**Background**

A supplier of promotional goods wants a palm-sized plunger stapler to give away as a desk gift. It stands on the desk and is worked by pressing or tapping its top with one hand. People will use it for letters, receipts and short handouts. It has to work as a proper stapler, since a gift that jams reflects on the giver.

**Goals**

- Staple 2 to 10 sheets of 80 g paper, with the legs folded inward against the back.
- Need no more than 150 N on the top for ten sheets.
- Hold a full strip of 50 staples and feed it to the last one.
- Open again by itself after each stroke, with at least 10 mm clear for paper at the staple line.
- Let the staple sit at least 16 mm in from the edge of the sheet.
- Let the user load staples without tools, and reach a jammed staple without taking the stapler apart.

**Constraints**

- Volume: 200,000 a year.
- Staples: standard No. 10 (JIS S 6036). They are 9.4 mm over the legs and at least 8.4 mm between them, with legs 4.8 mm long. The wire takes 0.5 mm along the strip and is 0.3 mm high at the crown. A strip of 50 is 25 mm long.
- Size: empty, as sold, it must stand in a gift box measuring 70 mm long, 30 mm wide and 70 mm high inside.
- Mass: no more than 40 g, without staples.
- Strength: it must take 150 N on the top without damage, also on an empty stroke or with the paper badly placed.
- Environment: dry indoor desk use.
- Maker: a producer of small moulded and stamped stationery. Its moulds can't hold steel blades thinner than 1 mm.

---

## What ten sheets and a No. 10 staple ask for

Ten sheets are about 1 mm thick. A 4.8 mm leg less 0.3 mm of crown and 1 mm of paper leaves 3.5 mm to fold. The blade must push one staple, 0.5 mm deep, and never two. The slot it leaves by must therefore be wider than 0.5 mm and well under 1.0 mm.

There are three load cases:

- **Normal stroke:** 150 N runs from cap to anvil.
- **Head unsupported:** 150 N with nothing under the nose, so the stapler's own stops take it.
- **Press on the front or rear of the cap's rim:** about 10 mm off the staple line, with the hinge 43 mm behind. The hinge sees 150 × 10 / 43 = 35 N.

## Where the plunger lives

| Choice | Option | At the brief's limits | Result |
|---|---|---|---|
| Head | Fixed over the anvil | The 10 mm paper gap raises the head and lengthens the stroke: 7.2 + 10 + 43.5 + 10 = 70.7 mm high | Too tall |
| | Plunger in a hinged arm | 61.8 mm high, open | Chosen |
| Drive | 2:1 lever over the plunger | Hand travel grows from 7.3 to 14.6 mm; height reaches 69.1 mm before the lever itself | No room |
| | Direct push | Hand force equals staple force plus spring | Chosen |
| Feed | Push spring inside the rail | It would run through the lift spring, which stands there | Clash |
| | Pull spring above the arm | No latch or cover; its tail is the loading grip | Chosen |

The hinge is 53 mm from the front of the base and 11 mm above the desk. The arm rests 11° open, where two heels behind the hinge meet the base. It swings 15.3° down to the anvil.

The hinge also keeps the staple over its grooves. With 0.1 mm of play on the pin and 0.1 mm at each cheek, the staple line could stray 0.4 mm to the side, and ten sheets would take up to 172 N there. The pin is therefore tight in both cheeks and has 0.04 mm of play in the arm, and each cheek clears the arm by 0.03 mm. That leaves 0.04 × 43 / 15 + 0.03 = 0.145 mm, taken as 0.15 mm. Mouldings seldom come out that close at once, so the moulds of base and arm are trimmed at the hinge after the first shots.

## Clamp first, then drive

One press must do two things in order, and the springs set that order.

- **Lift spring:** 0.6 mm wire, 7 mm outside, 6 active coils. Its rate is 81,500 × 0.6⁴ / (8 × 6.4³ × 6) = 0.84 N/mm. With the arm closed it is squeezed about 7.5 mm, which gives 0.84 × 7.5 × 19.7 / 43 = 2.9 N at the nose.
- **Plunger spring:** 0.7 mm wire, 9.4 mm outside, 3 active coils, 1.24 N/mm. Fitted 3.5 mm short, it gives 4.3 N.

Since 4.3 N exceeds 2.9 N, the arm closes before the plunger moves. At the end of the 7.3 mm stroke the plunger spring gives 1.24 × 10.8 = 13.4 N.

## A 0.6 mm slot that can't be moulded

The mould can't form a slot this thin, and plastic would wear at its edge. Two steel pieces form it instead: the front edge of the rail and a 1 mm nose plate. The rail's flanges run forward as two horns, whose notches hold the plate. One punch cuts notches and front edge together. With 0.05 mm of play in the notches, the slot is 0.55 to 0.6 mm.

The blade is 0.4 mm thick. A bevel on its rear leaves a 0.3 mm land, so it presses only the first staple. It floats in a 0.7 mm slit in the stem. The slit's root drives it and the stop pin only lifts it.

## Two ends to the stroke

With paper under the plate, the plate rises up to 0.2 mm. The stem's foot can then land in its cradle and pass the load to the anvil. With nothing under the plate, the stop pin meets the lower end of its slot in the tower. Otherwise the soft horns would carry the hand.

The pin has its full 2.35 mm only over the outer 1.5 mm of the tower's wall. At 150 N it bears on the plastic there with 150 / (2.35 × 1.5) = 43 MPa, close to the yield of ABS, so this needs a test and, if the slot's end gives, a thicker pin or a stronger plastic. Loaded 2.8 mm from the stem, it bends at about 610 MPa, ignoring its slot. The pin's steel, at least 420 HV by ISO 8752, yields above 1,000 MPa.

## Folding the legs

Friction of 0.3 holds a leg on any slope under 17°. The outer ramps of the anvil's grooves slope 25°, so the legs slide inward. Inner ramps of 17° lift them against the paper. The groove's outer lip lies 0.7 mm outside the leg.

## Feeding

The follower has a staple's section and pushes on the legs. Its spring has a rate of about 0.14 N/mm and is stretched 4.2 mm when empty. It gives 0.6 N empty and 4.0 N on a full strip.

## Pieces and how they are made

Plastic settles the mass. A 2 mm floor of 60 × 26 mm is about 3 cm³: 3 g in ABS, but some 20 g in zinc.

| Piece | Material | Process | What it asks of the shape |
|---|---|---|---|
| Base | ABS | Injection mould, two slides | Hollow, ribbed, drafted |
| Arm | ABS | Injection mould pulled along the stem, three slides | Open underside; window below the hook |
| Rail | DC01, nickel | Progressive die | Notches and slot edge from one punch |
| Anvil | DC01, nickel | Blank, form, case-harden | Tabs stay soft for folding |
| Nose plate | 301 spring stainless | Blank, tumble | Flat, rounded corners |
| Blade | Spring steel | Compound die, ground bevel | Flat; webs wider than the strip is thick |
| Follower | C45, nickel | Progressive die, harden to 44 HRC | Bend radius over the thickness |
| Stem | C10C, blackened | Cold head, then drill and slit | Modest head, one milling set-up |
| Hinge pin | C10C, blackened | Cold head, roll knurl | Chamfered tip |
| Cap | 304, polished | Draw, curl at assembly | Large radii; no plating to crack |
| Cap washer | DC01, nickel | Compound die | Plain ring |
| Three springs | Spring steel | Coiled; feed spring on a wire former | Feed spring from one wire |
| Stop pin | Bought | ISO 8752, 2 × 10 | 2 mm hole in the stem |

## Order of assembly

1. Lay the anvil in the base, fold its tabs, and stand the lift spring in its pocket.
2. Slide the washer up the stem, set the cap on and curl its rim under.
3. Set the nose plate in the rail, lower the arm over both and hot-stake its six pegs.
4. Add the plunger spring and the stem. Push the blade up from below and press in the stop pin from the front.
5. Lower the arm between the cheeks and press in the hinge pin.
6. Slide in the follower from the rear. Hook on the feed spring and swing its waist into the fork.

## Check against the brief

| Target | Verdict |
|---|---|
| 2 to 10 sheets, legs folded inward | To be tested; 3.5 mm of leg is left at ten sheets, and the fold needs an estimated 3.1 mm |
| 150 N at most | To be tested; estimated at 105 to 133 N centred. If the force rises evenly with the stray, it is 133 + (172 − 133) × 0.15 / 0.4 = 148 N at the end of the arm's side play. The staple's own play in the channel, (9.7 − 9.4) / 2 = 0.15 mm, comes on top: 133 + (172 − 133) × 0.3 / 0.4 = 162 N, a miss in the worst position. Before release the channel must guide the staple closer or the grooves must fold it with less force, and tests must show that ten sheets take no more than 150 N with arm and staple pushed to either side |
| 50 staples, fed to the last | The strip fits; feeding to be tested, as friction leaves the last staple about 0.4 N |
| Opens by itself, 10 mm clear | To be tested, as the close hinge could hold the arm down; 11.6 mm clear when open |
| 16 mm reach | Met: about 19.8 mm to the lift spring |
| Loading and jams | Met: the follower slides out by hand once the feed spring's waist is lifted from its fork; a jam is reached through the front notch and the plate's window |
| 200,000 a year | Not shown yet: every made piece comes from a mould, die, header or coiler, but cycle times, also for drilling and slitting the stem, must be worked out with the maker |
| 70 × 30 × 70 mm, empty | Met: 60.5 × 26 × 61.8 mm |
| 40 g | Met: about 30 g |
| Dry indoor desk use | Met: all steel is nickelled, blackened or stainless |
| 150 N without damage | To be tested; the stop pin loads the tower's plastic close to yield, and the anvil is estimated to yield from 180 N if its hard case is ignored |

Trade-offs I accept:

- With a full strip, the feed spring's tail stands about 20 mm out behind the base.
- The heels act at most 5.5 mm behind the hinge. Wrenching the nose up with 40 N puts about 40 × 43 / 5.5 = 310 N on them, and they may yield. This one stays open: before release they must be made wider or reach further back, or the buyer be asked whether such a pull counts.
- The stop pin has no shoulder, so the press must set its depth.
- The nose plate can't be taken out.
- The tower's thick front corners may show slight sink marks.

design.py (build123d, millimetres) builds the pieces and their assembly, and ends with product, the parts list, where each made piece names the folder of its shop programs. Its other words: bodies: what moves as one, the first standing still; joins: how the copies of a body hold; joints: a tree, each at 0 in the pose drawn; after: joints that move first; flexible: thin and springy; stops: copies that meet at the end of a range; springs: their two ends; order: each copy with the way it comes from, and how far; show: about six seconds of the product at work; set: formed after fitting; comes_out: pulls right out; yearly: how many are made in a year; spec: the ratings, loads, sizes and flows of such a product; turn: leaves its place by turning.

FILE: design.py
"""Miniature plunger stapler for No. 10 staples."""
from itertools import accumulate
from math import asin, atan, cos, degrees, hypot, radians, sin, sqrt, tan

from build123d import *


# Channel, rail, exit slot, blade and anvil take staples No. 10 (JIS S 6036): 9.4 over legs of 4.8, 50 to a strip
CROWN, STAPLE_PITCH, STRIP_L = 9.4, 0.5, 25

# Base: x from the nose, z from the desk
BASE_L, BASE_W, BASE_CORNER, BAND_H, BASE_H, DRAFT = 60.5, 26, 1.5, 2, 5.5, 0.6
DECK_L, DECK_H, DECK_INSET, WAIST_INSET = 21.5, 7.2, 2.4, 0.9
WALL, DECK_UNDER, RIB, RIB_XS, POCKET_WALL = 2, 4.2, 1.2, (7, 13.5, 22.5, 46), 1.5
DIMPLE_X, DIMPLE_D, DIMPLE_DEEP = 18, 4.5, 0.2
CHEEK_X0, CHEEK_X1, CHEEK_GAP, CHEEK_T, CHEEK_H = 46.5, 58.5, 14.95, 3.8, 17  # the gap at the cheeks' foot; their draft opens it to 15.07 at the hinge
HINGE_X, HINGE_Z, OPEN, RECESS_D, RECESS_Y = 53, 11, 11, 5, 9.3
LIFT_X, LIFT_LEAN, POCKET_D = 33.5, 5, 8
POCKET_Z, LIFT_L = 3, 16.9  # the lift spring's lower seat and fitted length

# Anvil: z from its face
ANVIL_L, ANVIL_W, TAB_W, TAB_RELIEF = 7, 14, 2.4, 0.7
GROOVE_Y, GROOVE_R = 3.6, 1.3
GROOVE_DEEP, GROOVE_FALL, GROOVE_RISE, GROOVE_RAMP_L, GROOVE_KNEE = 0.85, 25, 17, 3.1, 1.5  # two ramps meet at that depth, rounded by the knee
ANVIL_T, ANVIL_BEND, TAB_FOLD = 0.6, 0.5, 1.2
TAB_Y = ANVIL_W / 2 - ANVIL_T - ANVIL_BEND

# Arm and all that it carries: x from the hinge, z from the arm's underside
ARM_DRAFT, ARM_W, ARM_H, NOSE_X, NOSE_CHAMFER = 1, 15, 12.5, -49.5, 3
TOWER_X, TOWER_H, DRIVE_X, STOP_Z = -36, 25, -43, 20.3
SHOULDER_X, SHOULDER_R, TAIL_X, TAIL_R = -1.5, 4, -2.5, 9
HOOK_END, HOOK_Z, HOOK_H = -32.6, 19, 3.2
HOOK_X, HOOK_W, HOOK_SHANK, HOOK_NIB, RELIEF_X, RELIEF_W = -35.5, 5.6, 1.5, 0.5, -37.1, 7.2
EAR_R, HEEL_XS = 4, (2.5, 5.5)
CHANNEL_W, LIP_Z, LIP_T, SLOT_W, BRIDGE_XS = 9.7, 6.8, 1.5, 6.4, (-19.5, -17.5)
MOUTH_XS, MOUTH_FLARE, LIP_END, LIP_RAMP = (1.5, 4.5), 0.8, 0.5, (2, 0.8)
CORING_X, CORING_Y, CORING_D, NOTCH_W, NOTCH_H, STOP_SLOT = -39.5, 3.6, 2.2, 6.4, 8.5, 2.6
BORE_D, BORE_DRAFT, SPIGOT_D, SPIGOT_H = 5.65, 0.5, 7.7, 1
PEG_XS, PEG_Y, PEG_D, PEG_HEAD_D, PEG_HEAD_H = (-40, -24, -8), 6.2, 2, 3.4, 0.7
PEG_PLAYS = (0.05, 0.4, 0.4)  # lengthwise: the front pair locates the rail

# Rail and nose plate
RAIL_T, RAIL_BEND, RAIL_W, RAIL_H, RAIL_END, FLOOR_W, FLOOR_Z = 0.4, 0.3, 8.1, 6, -4.2, 12.8, 1.3
TONGUE_W, TONGUE_ROOT, TONGUE_L, TONGUE_ANGLE, COLLAR_D, COLLAR_H = 5.5, 0.6, 2.2, 30, 4.4, 1
EXIT, HORN_L, HORN_GAP, HORN_PLAY, HORN_CORNER = 0.6, 1, 11, 0.05, 0.15
PLATE_T, PLATE_DROP, PLATE_TOP, PLATE_FOOT_W, PLATE_EAR_W, PLATE_EAR_H, PLATE_CORNER = 1, 0.5, 9.5, 10.6, 12.2, 2.8, 0.35
WINDOW_W, WINDOW_TOP, CRADLE_W, CRADLE_Z = 4, 4.8, 6.2, 6.8
PLATE_FLOAT = 0.2  # the paper lifts the plate off the rail's horns, and only then can the stem reach its cradle
PLATE_X = DRIVE_X - STAPLE_PITCH / 2
FRONT_X, RAIL_X = PLATE_X - PLATE_T, PLATE_X + EXIT
HORN_X = FRONT_X - HORN_L

# Plunger
STEM_D, CAP_D, CAP_Z, CAP_TOP, CAP_CROWN, CAP_SHOULDER, CAP_CURL = 5.5, 21.5, 37.5, 43, 22, 4, 1.8
STOP_D, STOP_FREE_D, STOP_L, STOP_WALL, STOP_X = 2, 2.35, 10, 0.4, -50.5  # spring pin ISO 8752, as fitted and free
CAP_T, WASHER_D, WASHER_HOLE, WASHER_T, HEAD_D, STEM_CORNER = 0.4, 20.5, 5.9, 1, 8.5, 0.2
SLIT_W, SLIT_TOP, STROKE = 0.7, 23, 7.3
BLADE_T, BLADE_Z, BLADE_SHOULDER, BLADE_NECK, BLADE_HOLE = 0.4, 7, 13.8, 5, 2.3
BLADE_CORNER, BLADE_LAND, BLADE_BEVEL, BLADE_PLAY = 0.2, 0.3, 15, 0.1
STEM_Z = CRADLE_Z + PLATE_FLOAT + STROKE

# Hinge pin
PIN_D = 2.5
PIN_L, PIN_HEAD_D, PIN_HEAD_H, CHEEK_HOLE, PIN_HOLE = 19, 4.6, 1, 2.5, 2.54  # tight in the cheeks, close in the arm: play here strays the staple line
KNURL_D, KNURL_L = CHEEK_HOLE + 0.04, 1.6  # drawn smooth at its mean diameter; its crests stand 0.2 over the cheek's hole

# Follower, at its front stop: the magazine is empty
FOLLOWER_T, FORK_W, PRONG_X0, PRONG_X1, PRONG_TOP, KNEE_Z = 0.5, 5.8, -13.4, -10, 21.6, 14
FOLLOWER_BEND, FOOT_X, FOOT_Z, SADDLE_END, SADDLE_Z = 0.75, -17, 11, -18, 2
TOE_L, TOE_Z, DETENT_R, DETENT_DEEP = 0.7, 3.5, 1.5, 0.4
SADDLE_X = PLATE_X + TOE_L

# Coil springs: wire, outer diameter, active coils, free length, fitted length
PLUNGER_SPRING = (0.7, 9.4, 3, 16, CAP_Z - TOWER_H)
LIFT_SPRING = (0.6, 7, 6, 19.5, LIFT_L)

# Feed spring, radii to the wire's centre. Hook and fork pull it 4.2 longer: 0.6 N on the last staple, 4 N on a full strip
FEED_WIRE, FEED_Z, COIL_R, WAIST_R, CLOSE_PITCH = 0.5, 18, 4.1, 1.6, 0.6
COIL_GAP = 0.84  # the front coils are wound part open, not close
BODY_TURNS, CONE_TURNS, WAIST_TURNS, FLARE_TURNS, TAIL_TURNS = 6, 6, 4, 8, 10
LOOP_R, LOOP_TIP, LOOP_NECK, LOOP_CORNER, LOOP_PULL = 2.7, 1.3, 0.4, 1, 3.1
FIRST_R = HOOK_Z + LOOP_R - FEED_Z
LOOP_X = HOOK_X + LOOP_PULL + sqrt((LOOP_R - FEED_WIRE / 2) ** 2 - (HOOK_H / 2) ** 2)
LOOP_Y = LOOP_CORNER + FIRST_R - COIL_R

# The arm dips below level until the nose plate stands on the anvil, with the blade over the grooves
DIP = asin((HINGE_Z - DECK_H) / hypot(FRONT_X, PLATE_DROP)) - atan(PLATE_DROP / -FRONT_X)
SWING, ANVIL_X = OPEN + degrees(DIP), HINGE_X + DRIVE_X * cos(DIP)
ARM = Pos(HINGE_X, 0, HINGE_Z) * Rot(0, OPEN, 0)
LIFT = Pos(LIFT_X, 0, POCKET_Z) * Rot(0, LIFT_LEAN, 0)
LIFT_TOP = LIFT * Pos(0, 0, LIFT_L)
COLLAR_X = (ARM.inverse() * LIFT_TOP).position.X


def span(x0, x1, width, z=0, y=0):
    """A level rectangle from x0 to x1."""
    return Face.make_rect(x1 - x0, width, Plane(((x0 + x1) / 2, y, z)))


def base_plan(inset, z):
    with BuildSketch(Plane.XY.offset(z)) as plan:
        with BuildLine():
            half = BASE_W / 2 - inset
            sides = Polyline((BASE_W / 2, -half), (BASE_L - inset, -half), (BASE_L - inset, half), (BASE_W / 2, half))
            ThreePointArc(sides @ 1, (inset, 0), sides @ 0)
        make_face()
        fillet(plan.vertices().group_by(Axis.X)[-1], BASE_CORNER)
    return plan.sketch


def base_hollow():
    """The ribbed room under the base."""
    with BuildPart() as hollow:
        extrude(base_plan(WALL, 0), DECK_UNDER, taper=14)
        extrude(span(DECK_L - WALL, BASE_L, BASE_W, BASE_H - WALL), WALL, mode=Mode.SUBTRACT)
        for x in RIB_XS:
            extrude(span(x - RIB / 2, x + RIB / 2, BASE_W, DECK_UNDER), DECK_UNDER, dir=(0, 0, -1), taper=DRAFT, mode=Mode.SUBTRACT)
        with BuildSketch(Plane((LIFT_X, 0, BASE_H))):
            Circle(POCKET_D / 2 + POCKET_WALL)
        extrude(amount=POCKET_Z - POCKET_WALL - BASE_H, taper=DRAFT, mode=Mode.SUBTRACT)
        fillet(hollow.edges().filter_by(lambda e: e.center().Z > POCKET_Z), 0.3)
    return hollow.part


def hinge_bores(side):
    """The hinge hole and its recess in the cheek on that side."""
    with BuildPart() as bores:
        with BuildSketch(Plane((HINGE_X, side * RECESS_Y, HINGE_Z), z_dir=(0, side, 0))):
            Circle(RECESS_D / 2)
        extrude(amount=BASE_W)
        with BuildSketch(Plane((HINGE_X, side * (CHEEK_GAP / 2), HINGE_Z), z_dir=(0, side, 0))):
            Circle(CHEEK_HOLE / 2)
        extrude(amount=CHEEK_T)
    return bores.part


def grooves(grown=0):
    """The two clinching grooves, below the anvil's face. The outer ramp turns a leg in wherever it lands; the inner one lifts it against the paper."""
    corner, ramp = Vector(0, GROOVE_Y, -GROOVE_DEEP), Vector(0, GROOVE_RAMP_L, 0)
    with BuildPart() as pair:
        with BuildLine():
            floor = FilletPolyline(corner - ramp.rotate(Axis.X, -GROOVE_RISE), corner, corner + ramp.rotate(Axis.X, GROOVE_FALL), radius=GROOVE_KNEE)
        with BuildSketch(Plane(floor @ 0, x_dir=(-1, 0, 0), z_dir=floor % 0)):
            with Locations((0, GROOVE_R)):
                Circle(GROOVE_R + grown)
            split(bisect_by=Plane.XZ.offset(-GROOVE_R))
        sweep(path=floor)
        split(bisect_by=Plane.XY.offset(-grown / 2), keep=Keep.BOTTOM)
        mirror(about=Plane.XZ)
    return pair.part


def make_base():
    with BuildPart() as cheek:
        extrude(span(CHEEK_X0, CHEEK_X1, CHEEK_T, BASE_H, (CHEEK_GAP + CHEEK_T) / 2), CHEEK_H - BASE_H, taper=DRAFT)
        fillet(cheek.edges().group_by(Axis.Z)[-1].sort_by(Axis.X)[-1], 1.8)
        fillet(cheek.faces().sort_by(Axis.Y)[-1].edges().filter_by(lambda e: e.center().Z > BASE_H + 1), 0.6)
    with BuildPart() as pocket:
        with Locations((LIFT_X, 0, 0)):
            Cylinder(POCKET_D / 2, 2 * DECK_H)
        split(bisect_by=Plane(LIFT))
    with BuildPart() as base:
        extrude(base_plan(0, 0), BAND_H, taper=1.5)
        shoulder = [base_plan(WAIST_INSET, (BAND_H + DECK_H) / 2), base_plan(DECK_INSET, DECK_H)]
        loft([base.faces().sort_by(Axis.Z)[-1], *shoulder])
        extrude(span(DECK_L, BASE_L + 1, BASE_W, BASE_H), DECK_H, taper=-5, mode=Mode.SUBTRACT)
        add([cheek.part, cheek.part.mirror(Plane.XZ)])
        add([base_hollow(), pocket.part, hinge_bores(1), hinge_bores(-1)], mode=Mode.SUBTRACT)
        with Locations((DIMPLE_X, 0, DECK_H)):
            Hole(DIMPLE_D / 2, DIMPLE_DEEP)
        # The anvil's bed, which bears the backs of its grooves too, and the slots for its tabs
        with BuildSketch(Plane((ANVIL_X, 0, DECK_H))):
            RectangleRounded(ANVIL_L + 0.1, ANVIL_W + 0.1, 0.3)
        extrude(amount=-ANVIL_T, mode=Mode.SUBTRACT)
        with Locations((ANVIL_X, 0, DECK_H)):
            add(grooves(ANVIL_T), mode=Mode.SUBTRACT)
        with BuildSketch(Plane((ANVIL_X, 0, DECK_H))):
            Rectangle(TAB_W + 0.3, ANVIL_W + 0.1)
            Rectangle(TAB_W + 0.3, 2 * TAB_Y, mode=Mode.SUBTRACT)
        extrude(amount=DECK_UNDER - DECK_H, mode=Mode.SUBTRACT)
    return base.part


def make_anvil(folded=True):
    """The tabs are folded under the deck after fitting."""
    mid, r = ANVIL_T / 2, ANVIL_BEND + ANVIL_T / 2
    y, low = ANVIL_W / 2 - mid, DECK_UNDER - DECK_H - mid
    tail = [(y, low), (y - r - TAB_FOLD, low)] if folded else [(y, low + r - radians(90) * r - TAB_FOLD)]
    with BuildPart() as anvil:
        with BuildSketch():
            RectangleRounded(ANVIL_L, ANVIL_W, 0.4)
            with Locations((0, ANVIL_W / 2), (0, -ANVIL_W / 2)):
                RectangleRounded(TAB_W + 2 * TAB_RELIEF, ANVIL_W - 2 * TAB_Y + 0.6, 0.3, mode=Mode.SUBTRACT)
        extrude(amount=-ANVIL_T)
        with BuildSketch(Plane.YZ):
            with BuildLine():
                FilletPolyline((TAB_Y - 0.5, -mid), (y, -mid), *tail, radius=r)
            trace(line_width=ANVIL_T)
            mirror(about=Plane.YZ)
        extrude(amount=TAB_W / 2, both=True)
        add(grooves(ANVIL_T))
        add(grooves(), mode=Mode.SUBTRACT)
    return anvil.part


def channel_plan(x0):
    """The staple channel from x0 back. It flares at the tail, to lead in strip and follower."""
    y = CHANNEL_W / 2
    half = [(x0, y), (MOUTH_XS[0], y), (MOUTH_XS[1], y + MOUTH_FLARE), (TAIL_R, y + MOUTH_FLARE)]
    return Face(Wire.make_polygon([(u, -v) for u, v in half] + half[::-1]))


def arm_hollow():
    """What is open from below: staple channel, seats of rail and nose plate, blade slot, bore, coring and the front notch."""
    lean = tan(radians(DRAFT))
    front = FRONT_X - PLATE_TOP * lean
    with BuildPart() as hollow:
        extrude(channel_plan(PLATE_X), TAIL_R, taper=DRAFT)
        with BuildSketch(Plane.XZ):
            Polygon((NOSE_X, LIP_Z), (LIP_END - LIP_RAMP[0], LIP_Z), (LIP_END, LIP_Z + LIP_RAMP[1]), (LIP_END + 0.1, TAIL_R), (NOSE_X, TAIL_R), align=None)
        extrude(amount=ARM_W, both=True, mode=Mode.SUBTRACT)
        extrude(span(HORN_X - 0.15, RAIL_END + 0.3, FLOOR_W + 0.2), FLOOR_Z)
        extrude(span(front, PLATE_X + 0.15, PLATE_EAR_W + 0.3), FLOOR_Z + PLATE_EAR_H + PLATE_FLOAT, taper=DRAFT)
        # The slot's front wall bears the nose plate's top; its rear wall keeps the blade's land on the first staple
        extrude(span(front, DRIVE_X + BLADE_T / 2 + BLADE_PLAY + LIP_Z * lean, CHANNEL_W + 0.2), STEM_Z, taper=DRAFT)
        with BuildSketch(Plane((DRIVE_X, 0, TOWER_H + SPIGOT_H))):
            Circle(BORE_D / 2)
        extrude(amount=TOWER_H + SPIGOT_H, dir=(0, 0, -1), taper=-BORE_DRAFT)
        with BuildSketch(Plane.XY.offset(LIP_Z)):
            with Locations((CORING_X, CORING_Y), (CORING_X, -CORING_Y)):
                Circle(CORING_D / 2)
        extrude(amount=TOWER_H - WALL - LIP_Z, taper=DRAFT)
        extrude(span(NOSE_X - 0.5, DRIVE_X, NOTCH_W), NOTCH_H, taper=DRAFT)
        # The window under the hook, through which the mould reaches its underside
        extrude(span(RELIEF_X, HOOK_END + 0.2, RELIEF_W, HOOK_Z - HOOK_H / 2), HOOK_Z - HOOK_H / 2 - LIP_Z, dir=(0, 0, -1), taper=-2.1)
    return hollow.part


def stop_slot():
    """The stop pin's slot in the tower's front, whose ends stop the plunger both ways."""
    with BuildPart() as slot:
        with BuildSketch(Plane.YZ.offset(FRONT_X)):
            with Locations((0, STOP_Z - STROKE / 2)):
                SlotOverall(STROKE + STOP_FREE_D, STOP_SLOT, rotation=90)
        extrude(amount=BASE_L, dir=(-1, 0, 0), taper=-DRAFT)
    return slot.part


def pegs(d):
    """Six rounds along the edges of the rail's seat."""
    with BuildSketch() as plan:
        with Locations([(x, side * PEG_Y) for x in PEG_XS for side in (1, -1)]):
            Circle(d / 2)
        Rectangle(2 * BASE_L, FLOOR_W + 0.2, mode=Mode.INTERSECT)
    return plan.sketch


def make_arm(staked=True):
    lean, turn = tan(radians(ARM_DRAFT)), radians(OPEN)
    drop = HINGE_Z - BASE_H
    heel = [(x * cos(turn) + drop * sin(turn), x * sin(turn) - drop * cos(turn)) for x in HEEL_XS]
    with BuildPart() as tower:
        with BuildSketch() as plan:
            add(span(NOSE_X, TOWER_X, ARM_W))
            chamfer(plan.vertices().group_by(Axis.X)[0], NOSE_CHAMFER)
        extrude(amount=TOWER_H, taper=ARM_DRAFT)
        fillet(tower.edges().group_by(Axis.Z)[-1].sort_by(Axis.X)[-1], 2)
        fillet(tower.edges().filter_by(lambda e: e.center().Z > 1 and abs(e.center().Y) > 1 or e.center().X < DRIVE_X and e.center().Z > ARM_H), 0.8)
    with BuildPart() as beam:
        with BuildSketch(Plane.XZ):
            with BuildLine():
                notch = (SHOULDER_X, sqrt(TAIL_R**2 - (SHOULDER_X - TAIL_X) ** 2))
                Polyline((-EAR_R, 0), (DRIVE_X, 0), (DRIVE_X, ARM_H), (SHOULDER_X - SHOULDER_R, ARM_H))
                RadiusArc((SHOULDER_X - SHOULDER_R, ARM_H), notch, SHOULDER_R + 0.1)
                RadiusArc(notch, (TAIL_X + TAIL_R, 0), TAIL_R)
                Polyline((TAIL_X + TAIL_R, 0), heel[1], heel[0], (0, -EAR_R))
                RadiusArc((0, -EAR_R), (-EAR_R, 0), EAR_R + 0.1)
            make_face()
        extrude(amount=ARM_W, both=True)
        with BuildSketch(Plane.YZ):
            with BuildLine():
                Polyline((0, -ARM_H), (ARM_W / 2 - ARM_H * lean, -ARM_H), (ARM_W / 2, 0), (ARM_W / 2 - TOWER_H * lean, TOWER_H), (0, TOWER_H))
                mirror(about=Plane.YZ)
            make_face()
        extrude(amount=BASE_L, both=True, mode=Mode.INTERSECT)
        fillet(beam.edges().filter_by(lambda e: e.center().Z > LIP_Z and abs(e.center().Y) > SLOT_W), 0.5)
    with BuildPart() as arm:
        add([tower.part, beam.part])
        # The spigot centres the plunger spring and lengthens the stem's guide
        with BuildSketch(Plane((DRIVE_X, 0, TOWER_H))):
            Circle(SPIGOT_D / 2)
        extrude(amount=SPIGOT_H, taper=ARM_DRAFT)
        # The trough, and the follower's slot between the lips, which a bridge ties
        extrude(span(TOWER_X - 0.1, TAIL_R, CHANNEL_W, LIP_Z + LIP_T), ARM_H - LIP_Z - LIP_T, taper=-ARM_DRAFT, mode=Mode.SUBTRACT)
        for x0, x1 in ((HOOK_END, BRIDGE_XS[0]), (BRIDGE_XS[1], TAIL_R)):
            extrude(span(x0, x1, SLOT_W, LIP_Z), LIP_T, mode=Mode.SUBTRACT)
        extrude(channel_plan(-TAIL_R), -EAR_R - 2, taper=-DRAFT, mode=Mode.SUBTRACT)
        add([arm_hollow(), stop_slot()], mode=Mode.SUBTRACT)
        # The pegs stand in the rail's notches and are hot-staked over its flanges
        spread = 1 if staked else pegs(PEG_HEAD_D).area / pegs(PEG_D).area
        extrude(Pos(0, 0, FLOOR_Z) * pegs(PEG_D), -RAIL_T - spread * PEG_HEAD_H)
        if staked:
            extrude(Pos(0, 0, FLOOR_Z - RAIL_T) * pegs(PEG_HEAD_D), -PEG_HEAD_H)
        # The hook stands in a shallow relief, in which the feed spring's loop lies
        extrude(span(RELIEF_X, HOOK_X, RELIEF_W, HOOK_Z - HOOK_H / 2), TOWER_H, taper=-DRAFT, mode=Mode.SUBTRACT)
        with BuildSketch(Plane.XY.offset(HOOK_Z - HOOK_H / 2)):
            y = HOOK_W / 2
            Polygon((RELIEF_X - 0.5, y), (RELIEF_X - 0.5, y - HOOK_SHANK), (HOOK_X, y - HOOK_SHANK), (HOOK_X, HOOK_SHANK - y),
                    (HOOK_X - HOOK_NIB, 1 - y), (HOOK_X - HOOK_NIB, -y), (HOOK_END, -y), (HOOK_END, y), align=None)
        extrude(amount=HOOK_H, taper=DRAFT)
        fillet(arm.edges().filter_by(Axis.Y).filter_by(lambda e: (e.center() - Vector(HOOK_END, 0, HOOK_Z + HOOK_H / 2)).length < 0.2), 0.8)
        Cylinder(PIN_HOLE / 2, 2 * ARM_W, rotation=(90, 0, 0), mode=Mode.SUBTRACT)
    return arm.part

def make_rail():
    """A steel hat section: the staples straddle it, and each is sheared off over its front edge."""
    mid = RAIL_T / 2
    r, top, low, web = RAIL_BEND + mid, RAIL_H - mid, FLOOR_Z - mid, RAIL_W / 2 - mid
    knee = Vector(RAIL_END + TONGUE_ROOT, top)
    with BuildPart() as rail:
        with BuildSketch(Plane.YZ.offset(HORN_X)):
            with BuildLine():
                FilletPolyline((-FLOOR_W / 2, low), (-web, low), (-web, top), (web, top), (web, low), (FLOOR_W / 2, low), radius=r)
            trace(line_width=RAIL_T)
        extrude(amount=RAIL_END - HORN_X)
        # The flanges run on as two horns beside the exit slot, whose notches hold the nose plate at its distance
        with BuildSketch():
            with Locations((RAIL_X, 0)):
                RectangleRounded(2 * (RAIL_X - HORN_X), CHANNEL_W, HORN_CORNER, align=(Align.MAX, Align.CENTER))
            with Locations((FRONT_X, 0)):
                RectangleRounded(PLATE_T + HORN_PLAY, HORN_GAP, HORN_CORNER, align=(Align.MIN, Align.CENTER))
            for x, play in zip(PEG_XS, PEG_PLAYS):
                with Locations((x, PEG_Y + PEG_D / 2), (x, -PEG_Y - PEG_D / 2)):
                    RectangleRounded(PEG_D + play, 2 * PEG_D + 0.1, PEG_D / 2)
        extrude(amount=RAIL_H, mode=Mode.SUBTRACT)
        # The tongue leads strip and follower up on to the rail
        with BuildSketch(Plane.XZ):
            with BuildLine():
                FilletPolyline((RAIL_END, top), knee, knee + Vector(TONGUE_L, 0).rotate(Axis.Z, -TONGUE_ANGLE), radius=r)
            trace(line_width=RAIL_T)
        extrude(amount=TONGUE_W / 2, both=True)
        # The lift spring stands between the webs, round a drawn collar
        with Locations((COLLAR_X, 0, RAIL_H)):
            Cylinder((COLLAR_D + RAIL_T) / 2, RAIL_T + COLLAR_H, align=(Align.CENTER, Align.CENTER, Align.MAX))
            Hole(COLLAR_D / 2)
    return rail.part


def plate_half():
    """Corners of the nose plate's right half: window, foot, ear, blade guide and cradle."""
    ear = FLOOR_Z + PLATE_EAR_H
    return [(WINDOW_W / 2, WINDOW_TOP), (WINDOW_W / 2, -PLATE_DROP), (PLATE_FOOT_W / 2, -PLATE_DROP), (PLATE_FOOT_W / 2, FLOOR_Z), (PLATE_EAR_W / 2, FLOOR_Z),
            (PLATE_EAR_W / 2, ear), (CROWN / 2, ear), (CROWN / 2, PLATE_TOP), (CRADLE_W / 2, PLATE_TOP), (CRADLE_W / 2, CRADLE_Z)]


def make_nose_plate():
    """Front wall of the exit slot. Standing on the paper, it takes the stem in its cradle; a jammed staple is picked out through its window."""
    with BuildPart() as plate:
        with BuildSketch() as outline:
            Polygon(*plate_half(), *[(-y, z) for y, z in reversed(plate_half())], align=None)
            fillet(outline.vertices(), PLATE_CORNER)
        extrude(amount=PLATE_T)
    return plate.part


def make_blade():
    """Floats in the stem's slit, whose root drives it; the stop pin only lifts it. The rear bevel clears the next staple."""
    with BuildPart() as blade:
        with BuildSketch() as outline:
            with Locations((0, BLADE_Z)):
                Rectangle(CROWN, BLADE_SHOULDER - BLADE_Z, align=(Align.CENTER, Align.MIN))
                Rectangle(BLADE_NECK, SLIT_TOP - BLADE_Z, align=(Align.CENTER, Align.MIN))
            fillet(outline.vertices(), BLADE_CORNER)
            with Locations((0, STOP_Z)):
                Circle(BLADE_HOLE / 2, mode=Mode.SUBTRACT)
        extrude(amount=BLADE_T)
        with BuildSketch(Plane.YZ):
            Polygon((BLADE_Z, BLADE_LAND), (BLADE_Z + (BLADE_T - BLADE_LAND) / tan(radians(BLADE_BEVEL)), BLADE_T), (BLADE_Z, BLADE_T), align=None)
        extrude(amount=CROWN, both=True, mode=Mode.SUBTRACT)
    return blade.part


def stem_section():
    top, crown = CAP_TOP - CAP_T, CAP_CROWN - CAP_T
    rim = (HEAD_D / 2, top - crown + sqrt(crown**2 - (HEAD_D / 2) ** 2))
    with BuildSketch() as section:
        with BuildLine():
            Polyline((0, top), (0, STEM_Z), (STEM_D / 2, STEM_Z), (STEM_D / 2, CAP_Z + WASHER_T), (HEAD_D / 2, CAP_Z + WASHER_T), rim)
            RadiusArc((0, top), rim, crown)
        make_face()
        fillet(section.vertices().filter_by(lambda v: v.X > 0), STEM_CORNER)
    return section.sketch


def make_stem():
    with BuildPart() as stem:
        revolve(Plane.XZ * stem_section())
        extrude(span(-STEM_D, STEM_D, SLIT_W, STEM_Z), SLIT_TOP - STEM_Z, mode=Mode.SUBTRACT)
        with Locations((0, 0, STOP_Z)):
            Cylinder(STOP_D / 2, HEAD_D, rotation=(90, 0, 0), mode=Mode.SUBTRACT)
    return stem.part


def cap_body(inset, skirt):
    """The solid under the dome, down to skirt below the washer's seat."""
    r, crown = CAP_D / 2 - inset, CAP_CROWN - inset
    rim = (r, CAP_TOP - CAP_CROWN + sqrt(crown**2 - r**2))
    with BuildPart() as body:
        with BuildSketch(Plane.XZ) as section:
            with BuildLine():
                Polyline((0, CAP_TOP - inset), (0, CAP_Z - skirt), (r, CAP_Z - skirt), rim)
                RadiusArc((0, CAP_TOP - inset), rim, crown)
            make_face()
            fillet(section.vertices().sort_by_distance(rim)[0], CAP_SHOULDER - inset)
        revolve()
    return body.part


def make_cap(curled=True):
    """The skirt is curled in under the washer after fitting."""
    skirt = 0 if curled else radians(180) * (CAP_CURL - CAP_T / 2) * (CAP_D - 2 * CAP_CURL) / (CAP_D - CAP_T)
    with BuildPart() as cap:
        add(cap_body(0, skirt))
        add(cap_body(CAP_T, skirt), mode=Mode.SUBTRACT)
        if curled:
            with BuildSketch(Plane.XZ):
                with Locations((CAP_D / 2 - CAP_CURL, CAP_Z)):
                    Circle(CAP_CURL)
                    Circle(CAP_CURL - CAP_T, mode=Mode.SUBTRACT)
                split(bisect_by=Plane.XZ.offset(-CAP_Z))
            revolve()
    return cap.part


def make_cap_washer():
    with BuildPart() as washer:
        with BuildSketch():
            Circle(WASHER_D / 2)
            Circle(WASHER_HOLE / 2, mode=Mode.SUBTRACT)
        extrude(amount=WASHER_T)
    return washer.part


def make_stop_pin():
    """The stem's hole squeezes it; its outer end keeps the free diameter."""
    held = DRIVE_X - STEM_D / 2 - STOP_X
    with BuildPart() as pin:
        with BuildSketch(Plane.XZ):
            with BuildLine():
                skin = [(STOP_FREE_D / 2 - 0.2, 0), (STOP_FREE_D / 2, 0.3), (STOP_FREE_D / 2, held - 2), (STOP_D / 2, held), (STOP_D / 2, STOP_L - 0.3), (STOP_D / 2 - 0.2, STOP_L)]
                Polyline(*skin, (STOP_D / 2 - STOP_WALL, STOP_L), (STOP_D / 2 - STOP_WALL, held), (STOP_FREE_D / 2 - STOP_WALL, 0), close=True)
            make_face()
        revolve()
        extrude(span(-0.15, 0.15, STOP_D, y=-STOP_D / 2), STOP_L, mode=Mode.SUBTRACT)
    return pin.part


def pin_section():
    with BuildSketch() as section:
        Rectangle(PIN_D / 2, PIN_L, align=(Align.MIN, Align.MAX))
        Polygon((0, 0), (0, -KNURL_L - 0.2), (PIN_D / 2, -KNURL_L - 0.2), (KNURL_D / 2, -KNURL_L), (KNURL_D / 2, 0), align=None)
        Rectangle(PIN_HEAD_D / 2, PIN_HEAD_H, align=Align.MIN)
        chamfer(section.vertices().group_by(Axis.Y)[0].sort_by(Axis.X)[-1], 0.35)
        fillet(section.vertices().group_by(Axis.X)[-1], 0.25)
    return section.sketch


def make_hinge_pin():
    """Knurled under its head, which lies in the far cheek."""
    with BuildPart() as pin:
        revolve(Plane.XZ * pin_section())
    return pin.part


def prong_outline():
    with BuildSketch() as prong:
        with BuildLine():
            z, low = PRONG_TOP - (PRONG_X1 - PRONG_X0) / 2, RAIL_H
            edge = Polyline((PRONG_X0, z), (PRONG_X0, KNEE_Z), (FOOT_X, FOOT_Z), (FOOT_X, low), (PRONG_X1, low), (PRONG_X1, z))
            ThreePointArc(edge @ 1, ((PRONG_X0 + PRONG_X1) / 2, PRONG_TOP), edge @ 0)
        make_face()
        fillet(prong.vertices().filter_by(lambda v: low < v.Y < z), 1)
        # The feed spring's flare seats in this detent, and can't ride up out of the fork
        with Locations((PRONG_X1 + DETENT_R - DETENT_DEEP, FEED_Z)):
            Circle(DETENT_R, mode=Mode.SUBTRACT)
    return prong.sketch


def make_follower():
    mid = FOLLOWER_T / 2
    r, z, leg, prong = FOLLOWER_BEND + mid, RAIL_H + mid, CROWN / 2 - mid, FORK_W / 2 - mid
    with BuildPart() as follower:
        with BuildSketch(Plane.YZ.offset(FOOT_X)):
            with BuildLine():
                FilletPolyline((-prong, PRONG_TOP), (-prong, z), (prong, z), (prong, PRONG_TOP), radius=r)
            trace(line_width=FOLLOWER_T)
        extrude(amount=PRONG_X1 - FOOT_X)
        extrude(Plane.XZ * prong_outline(), FORK_W, both=True, mode=Mode.INTERSECT)
        # The saddle has a staple's section. Its two toes reach the nose plate, so they pinch the last staple; the blade cams them back
        extrude(span(SADDLE_END, FOOT_X, 2 * (prong - r), RAIL_H), FOLLOWER_T)
        with BuildSketch(Plane.YZ.offset(PLATE_X)):
            with BuildLine():
                FilletPolyline((-leg, SADDLE_Z), (-leg, z), (leg, z), (leg, SADDLE_Z), radius=r)
            trace(line_width=FOLLOWER_T)
        extrude(amount=SADDLE_END - PLATE_X)
        with BuildSketch(Plane.XZ):
            Polygon((PLATE_X, TOE_Z), (SADDLE_X, z - r), (SADDLE_X, LIP_Z), (PLATE_X, LIP_Z), align=None)
        extrude(amount=CROWN, both=True, mode=Mode.SUBTRACT)
    return follower.part


def make_coil_spring(wire, outer, coils, free, fitted):
    with BuildPart() as spring:
        with BuildSketch():
            Circle(outer / 2)
            Circle(outer / 2 - wire, mode=Mode.SUBTRACT)
        extrude(amount=fitted)
    return spring.part


def make_plunger_spring():
    return make_coil_spring(*PLUNGER_SPRING)


def make_lift_spring():
    return make_coil_spring(*LIFT_SPRING)


def feed_coils():
    """Degrees, radius and pitch of each run of coils: the open ones, which close up toward the waist, then waist, flare and tail."""
    ramp = lambda a, b, turns: [(180, a + (b - a) * (k + 0.5) / (2 * turns)) for k in range(2 * turns)]
    pulled = [(90, FIRST_R), (360 * BODY_TURNS - 90, COIL_R), *ramp(COIL_R, WAIST_R, CONE_TURNS)]
    closed = [(360 * WAIST_TURNS, WAIST_R), *ramp(WAIST_R, COIL_R, FLARE_TURNS), (360 * TAIL_TURNS, COIL_R)]
    return [(a, r, CLOSE_PITCH + COIL_GAP * (r / COIL_R) ** 3) for a, r in pulled], [(a, r, CLOSE_PITCH) for a, r in closed]


def make_feed_spring():
    """At its free length, as it is wound: the loop stands LOOP_PULL into the hook and the flare the rest of the stretch into the fork."""
    top, low = HOOK_Z + LOOP_R, HOOK_Z - LOOP_R
    with BuildPart() as spring:
        with BuildLine() as wire:
            tip = Line((LOOP_X + LOOP_TIP, LOOP_Y, low), (LOOP_X, LOOP_Y, low))
            last = TangentArc(tip @ 1, (LOOP_X, LOOP_Y, top), tangent=tip % 1)
            last = Line(last @ 1, last @ 1 + (LOOP_NECK, 0, 0))
            last, phase = TangentArc(last @ 1, last @ 1 + (LOOP_CORNER, -LOOP_CORNER, 0), tangent=last % 1), 0
            for angle, r, pitch in feed_coils()[0]:
                helix = lambda a: Vector(pitch * a / 360, -r * sin(radians(a)), r * cos(radians(a)))
                for phase in range(phase + 90, phase + angle + 1, 90):
                    last = TangentArc(last @ 1, last @ 1 + helix(phase) - helix(phase - 90), tangent=last % 1)
        with BuildSketch(Plane(tip @ 0, z_dir=tip % 0)):
            Circle(FEED_WIRE / 2)
        sweep(path=wire.wire())
        waist = (last @ 1).X
        flare, tail, end = (waist + CLOSE_PITCH * turns for turns in accumulate((WAIST_TURNS, FLARE_TURNS, TAIL_TURNS)))
        with BuildSketch(Plane.XY.offset(FEED_Z)):
            with BuildLine():
                Polyline((waist - FEED_WIRE, WAIST_R), (flare, WAIST_R), (tail, COIL_R), (end, COIL_R))
                offset(amount=FEED_WIRE / 2 + 0.01)
            make_face()
        revolve(axis=Axis((0, 0, FEED_Z), (1, 0, 0)))
    return spring.part


def on_arm(x, z):
    return list((ARM * Pos(x, 0, z)).position)


UP, BACK = [sin(radians(OPEN)), 0, cos(radians(OPEN))], [cos(radians(OPEN)), 0, -sin(radians(OPEN))]
DOWN, FRONT = [-v for v in UP], [-v for v in BACK]

if __name__ == "__main__":
    assembly = Compound(children=[
        Location() * make_base(),  # Base-1
        Pos(ANVIL_X, 0, DECK_H) * make_anvil(),  # Anvil-1
        Pos(HINGE_X, RECESS_Y, HINGE_Z) * Rot(-90, 0, 0) * make_hinge_pin(),  # Hinge pin-1
        LIFT * make_lift_spring(),  # Lift spring-1
        ARM * make_arm(),  # Arm-1
        ARM * make_rail(),  # Rail-1
        ARM * Plane.YZ.offset(FRONT_X).location * make_nose_plate(),  # Nose plate-1
        ARM * Pos(DRIVE_X, 0, 0) * Rot(0, 0, 90) * make_stem(),  # Stem-1
        ARM * Pos(DRIVE_X, 0, 0) * make_cap(),  # Cap-1
        ARM * Pos(DRIVE_X, 0, CAP_Z) * make_cap_washer(),  # Cap washer-1
        ARM * Plane.YZ.offset(DRIVE_X - BLADE_T / 2).location * make_blade(),  # Blade-1
        ARM * Pos(STOP_X, 0, STOP_Z) * Rot(0, 90, 0) * make_stop_pin(),  # Stop pin-1
        ARM * Pos(DRIVE_X, 0, TOWER_H) * make_plunger_spring(),  # Plunger spring-1
        ARM * make_follower(),  # Follower-1
        ARM * make_feed_spring(),  # Feed spring-1
    ])

product = {
    "name": "Mini plunger stapler",
    "yearly": 200000,
    "pieces": {
        "Base": {"folder": "base", "material": "ABS", "finish": "black plastic"},
        "Arm": {"folder": "arm", "material": "ABS", "finish": "black plastic", "set": True},
        "Rail": {"folder": "rail", "material": "steel DC01", "finish": "nickel"},
        "Anvil": {"folder": "anvil", "material": "steel DC01", "finish": "nickel", "set": True},
        "Hinge pin": {"folder": "hinge_pin", "material": "cold-heading steel C10C", "finish": "blackened steel"},
        "Nose plate": {"folder": "nose_plate", "material": "stainless spring steel 301", "finish": "stainless steel"},
        "Stem": {"folder": "stem", "material": "cold-heading steel C10C", "finish": "blackened steel"},
        "Cap": {"folder": "cap", "material": "stainless steel 304", "finish": "polished stainless steel", "set": True},
        "Cap washer": {"folder": "cap_washer", "material": "steel DC01", "finish": "nickel"},
        "Blade": {"folder": "blade", "material": "spring steel", "finish": "blackened steel"},
        "Follower": {"folder": "follower", "material": "steel C45", "finish": "nickel"},
        "Plunger spring": {"folder": "plunger_spring", "material": "spring steel", "finish": "nickel"},
        "Lift spring": {"folder": "lift_spring", "material": "spring steel", "finish": "nickel"},
        "Feed spring": {"folder": "feed_spring", "material": "spring steel", "finish": "nickel", "flexible": True},
        "Stop pin": {"bought": "slotted spring pin ISO 8752 2 x 10", "material": "spring steel", "finish": "blackened steel"},
    },
    # Each spring works between two bodies and is counted with one of them
    "bodies": {
        "base": ["Base-1", "Anvil-1", "Hinge pin-1", "Lift spring-1"],
        "arm": ["Arm-1", "Rail-1", "Nose plate-1", "Feed spring-1"],
        "plunger": ["Stem-1", "Cap-1", "Cap washer-1", "Blade-1", "Stop pin-1", "Plunger spring-1"],
        "follower": ["Follower-1"],
    },
    "joins": [
        ["Anvil-1", "Base-1", "stake"],  # its two tabs are folded over, not upset
        ["Arm-1", "Rail-1", "stake"],
        ["Cap-1", "Cap washer-1", "crimp"],  # the rim is curled in under the washer, which shuts in the stem's head
        ["Hinge pin-1", "Base-1", "press"],
        ["Stop pin-1", "Stem-1", "press"],
    ],
    "joints": [
        {"name": "close", "type": "hinge", "on": "base", "moves": "arm", "at": [HINGE_X, 0, HINGE_Z], "axis": [0, -1, 0], "range": [0, SWING]},
        {"name": "drive", "type": "slide", "on": "arm", "moves": "plunger", "at": on_arm(DRIVE_X, TOWER_H), "axis": DOWN, "range": [0, STROKE],
         "after": {"close": SWING, "load": STAPLE_PITCH}},  # the arm closes first; the last staple, or on an empty stroke the blade, holds the follower back
        {"name": "load", "type": "slide", "on": "arm", "moves": "follower", "at": on_arm(RAIL_X, RAIL_H), "axis": BACK,
         "range": [0, STRIP_L], "comes_out": True},  # once the feed spring's waist is lifted out of the fork
    ],
    "stops": [{"joint": "close", "at": 0, "between": ["Arm-1", "Base-1"]}, {"joint": "close", "at": SWING, "between": ["Nose plate-1", "Anvil-1"]},
              {"joint": "drive", "at": 0, "between": ["Stop pin-1", "Arm-1"]}, {"joint": "drive", "at": STROKE, "between": ["Stop pin-1", "Arm-1"]},
              {"joint": "load", "at": 0, "between": ["Follower-1", "Nose plate-1"]}],
    "springs": [
        {"copy": "Lift spring-1", "from": ["base", list(LIFT.position)], "to": ["arm", list(LIFT_TOP.position)]},
        {"copy": "Plunger spring-1", "from": ["arm", on_arm(DRIVE_X, TOWER_H)], "to": ["plunger", on_arm(DRIVE_X, CAP_Z)]},
        {"copy": "Feed spring-1", "from": ["arm", on_arm(HOOK_X, FEED_Z)], "to": ["follower", on_arm(PRONG_X1, FEED_Z)]},
    ],
    "order": [
        {"put": ["Base-1"]},
        {"put": ["Anvil-1"], "from": [0, 0, 1], "travel": 10},
        {"put": ["Lift spring-1"], "from": [0, 0, 1], "travel": 10},
        {"group": "knob", "steps": [
            {"put": ["Stem-1"]},
            {"put": ["Cap washer-1"], "from": DOWN, "travel": 25},
            {"put": ["Cap-1"], "from": UP, "travel": 12}]},
        {"group": "head", "steps": [
            {"put": ["Rail-1"]},
            {"put": ["Nose plate-1"], "from": UP, "travel": 8},
            {"put": ["Arm-1"], "from": UP, "travel": 16},
            {"put": ["Plunger spring-1"], "from": UP, "travel": 10},
            {"put": ["@knob"], "from": UP, "travel": 25},
            {"put": ["Blade-1"], "from": DOWN, "travel": 25},
            {"put": ["Stop pin-1"], "from": FRONT, "travel": 15}]},
        {"put": ["@head"], "from": [0, 0, 1], "travel": 20},
        {"put": ["Hinge pin-1"], "from": [0, 1, 0], "travel": 25},
        {"put": ["Follower-1"], "from": BACK, "travel": 55},
        # The loop goes on sideways with the tail raised; then the waist is pulled back and swung down into the fork
        {"put": ["Feed spring-1"], "turn": {"at": on_arm(HOOK_X, HOOK_Z), "axis": [0, -1, 0], "angle": 25}, "from": [0, -1, 0], "travel": 15},
    ],
    "spec": {"size": [BASE_L, BASE_W, 62], "grams": 30,
             "work": [{"drive": "drive", "by": "hand", "out": "drive", "travel": 7, "newtons": 100}],
             "loads": [{"joint": "drive", "newtons": 150}, {"on": "Anvil-1", "newtons": 150}]},
    "show": [{"move": {"load": 15}, "seconds": 1}, {"move": {"load": STAPLE_PITCH}, "seconds": 0.7},
             {"move": {"close": SWING}, "seconds": 1.2}, {"move": {"drive": STROKE}, "seconds": 1},
             {"move": {"drive": 0}, "seconds": 1}, {"move": {"close": 0}, "seconds": 1.2}],
}
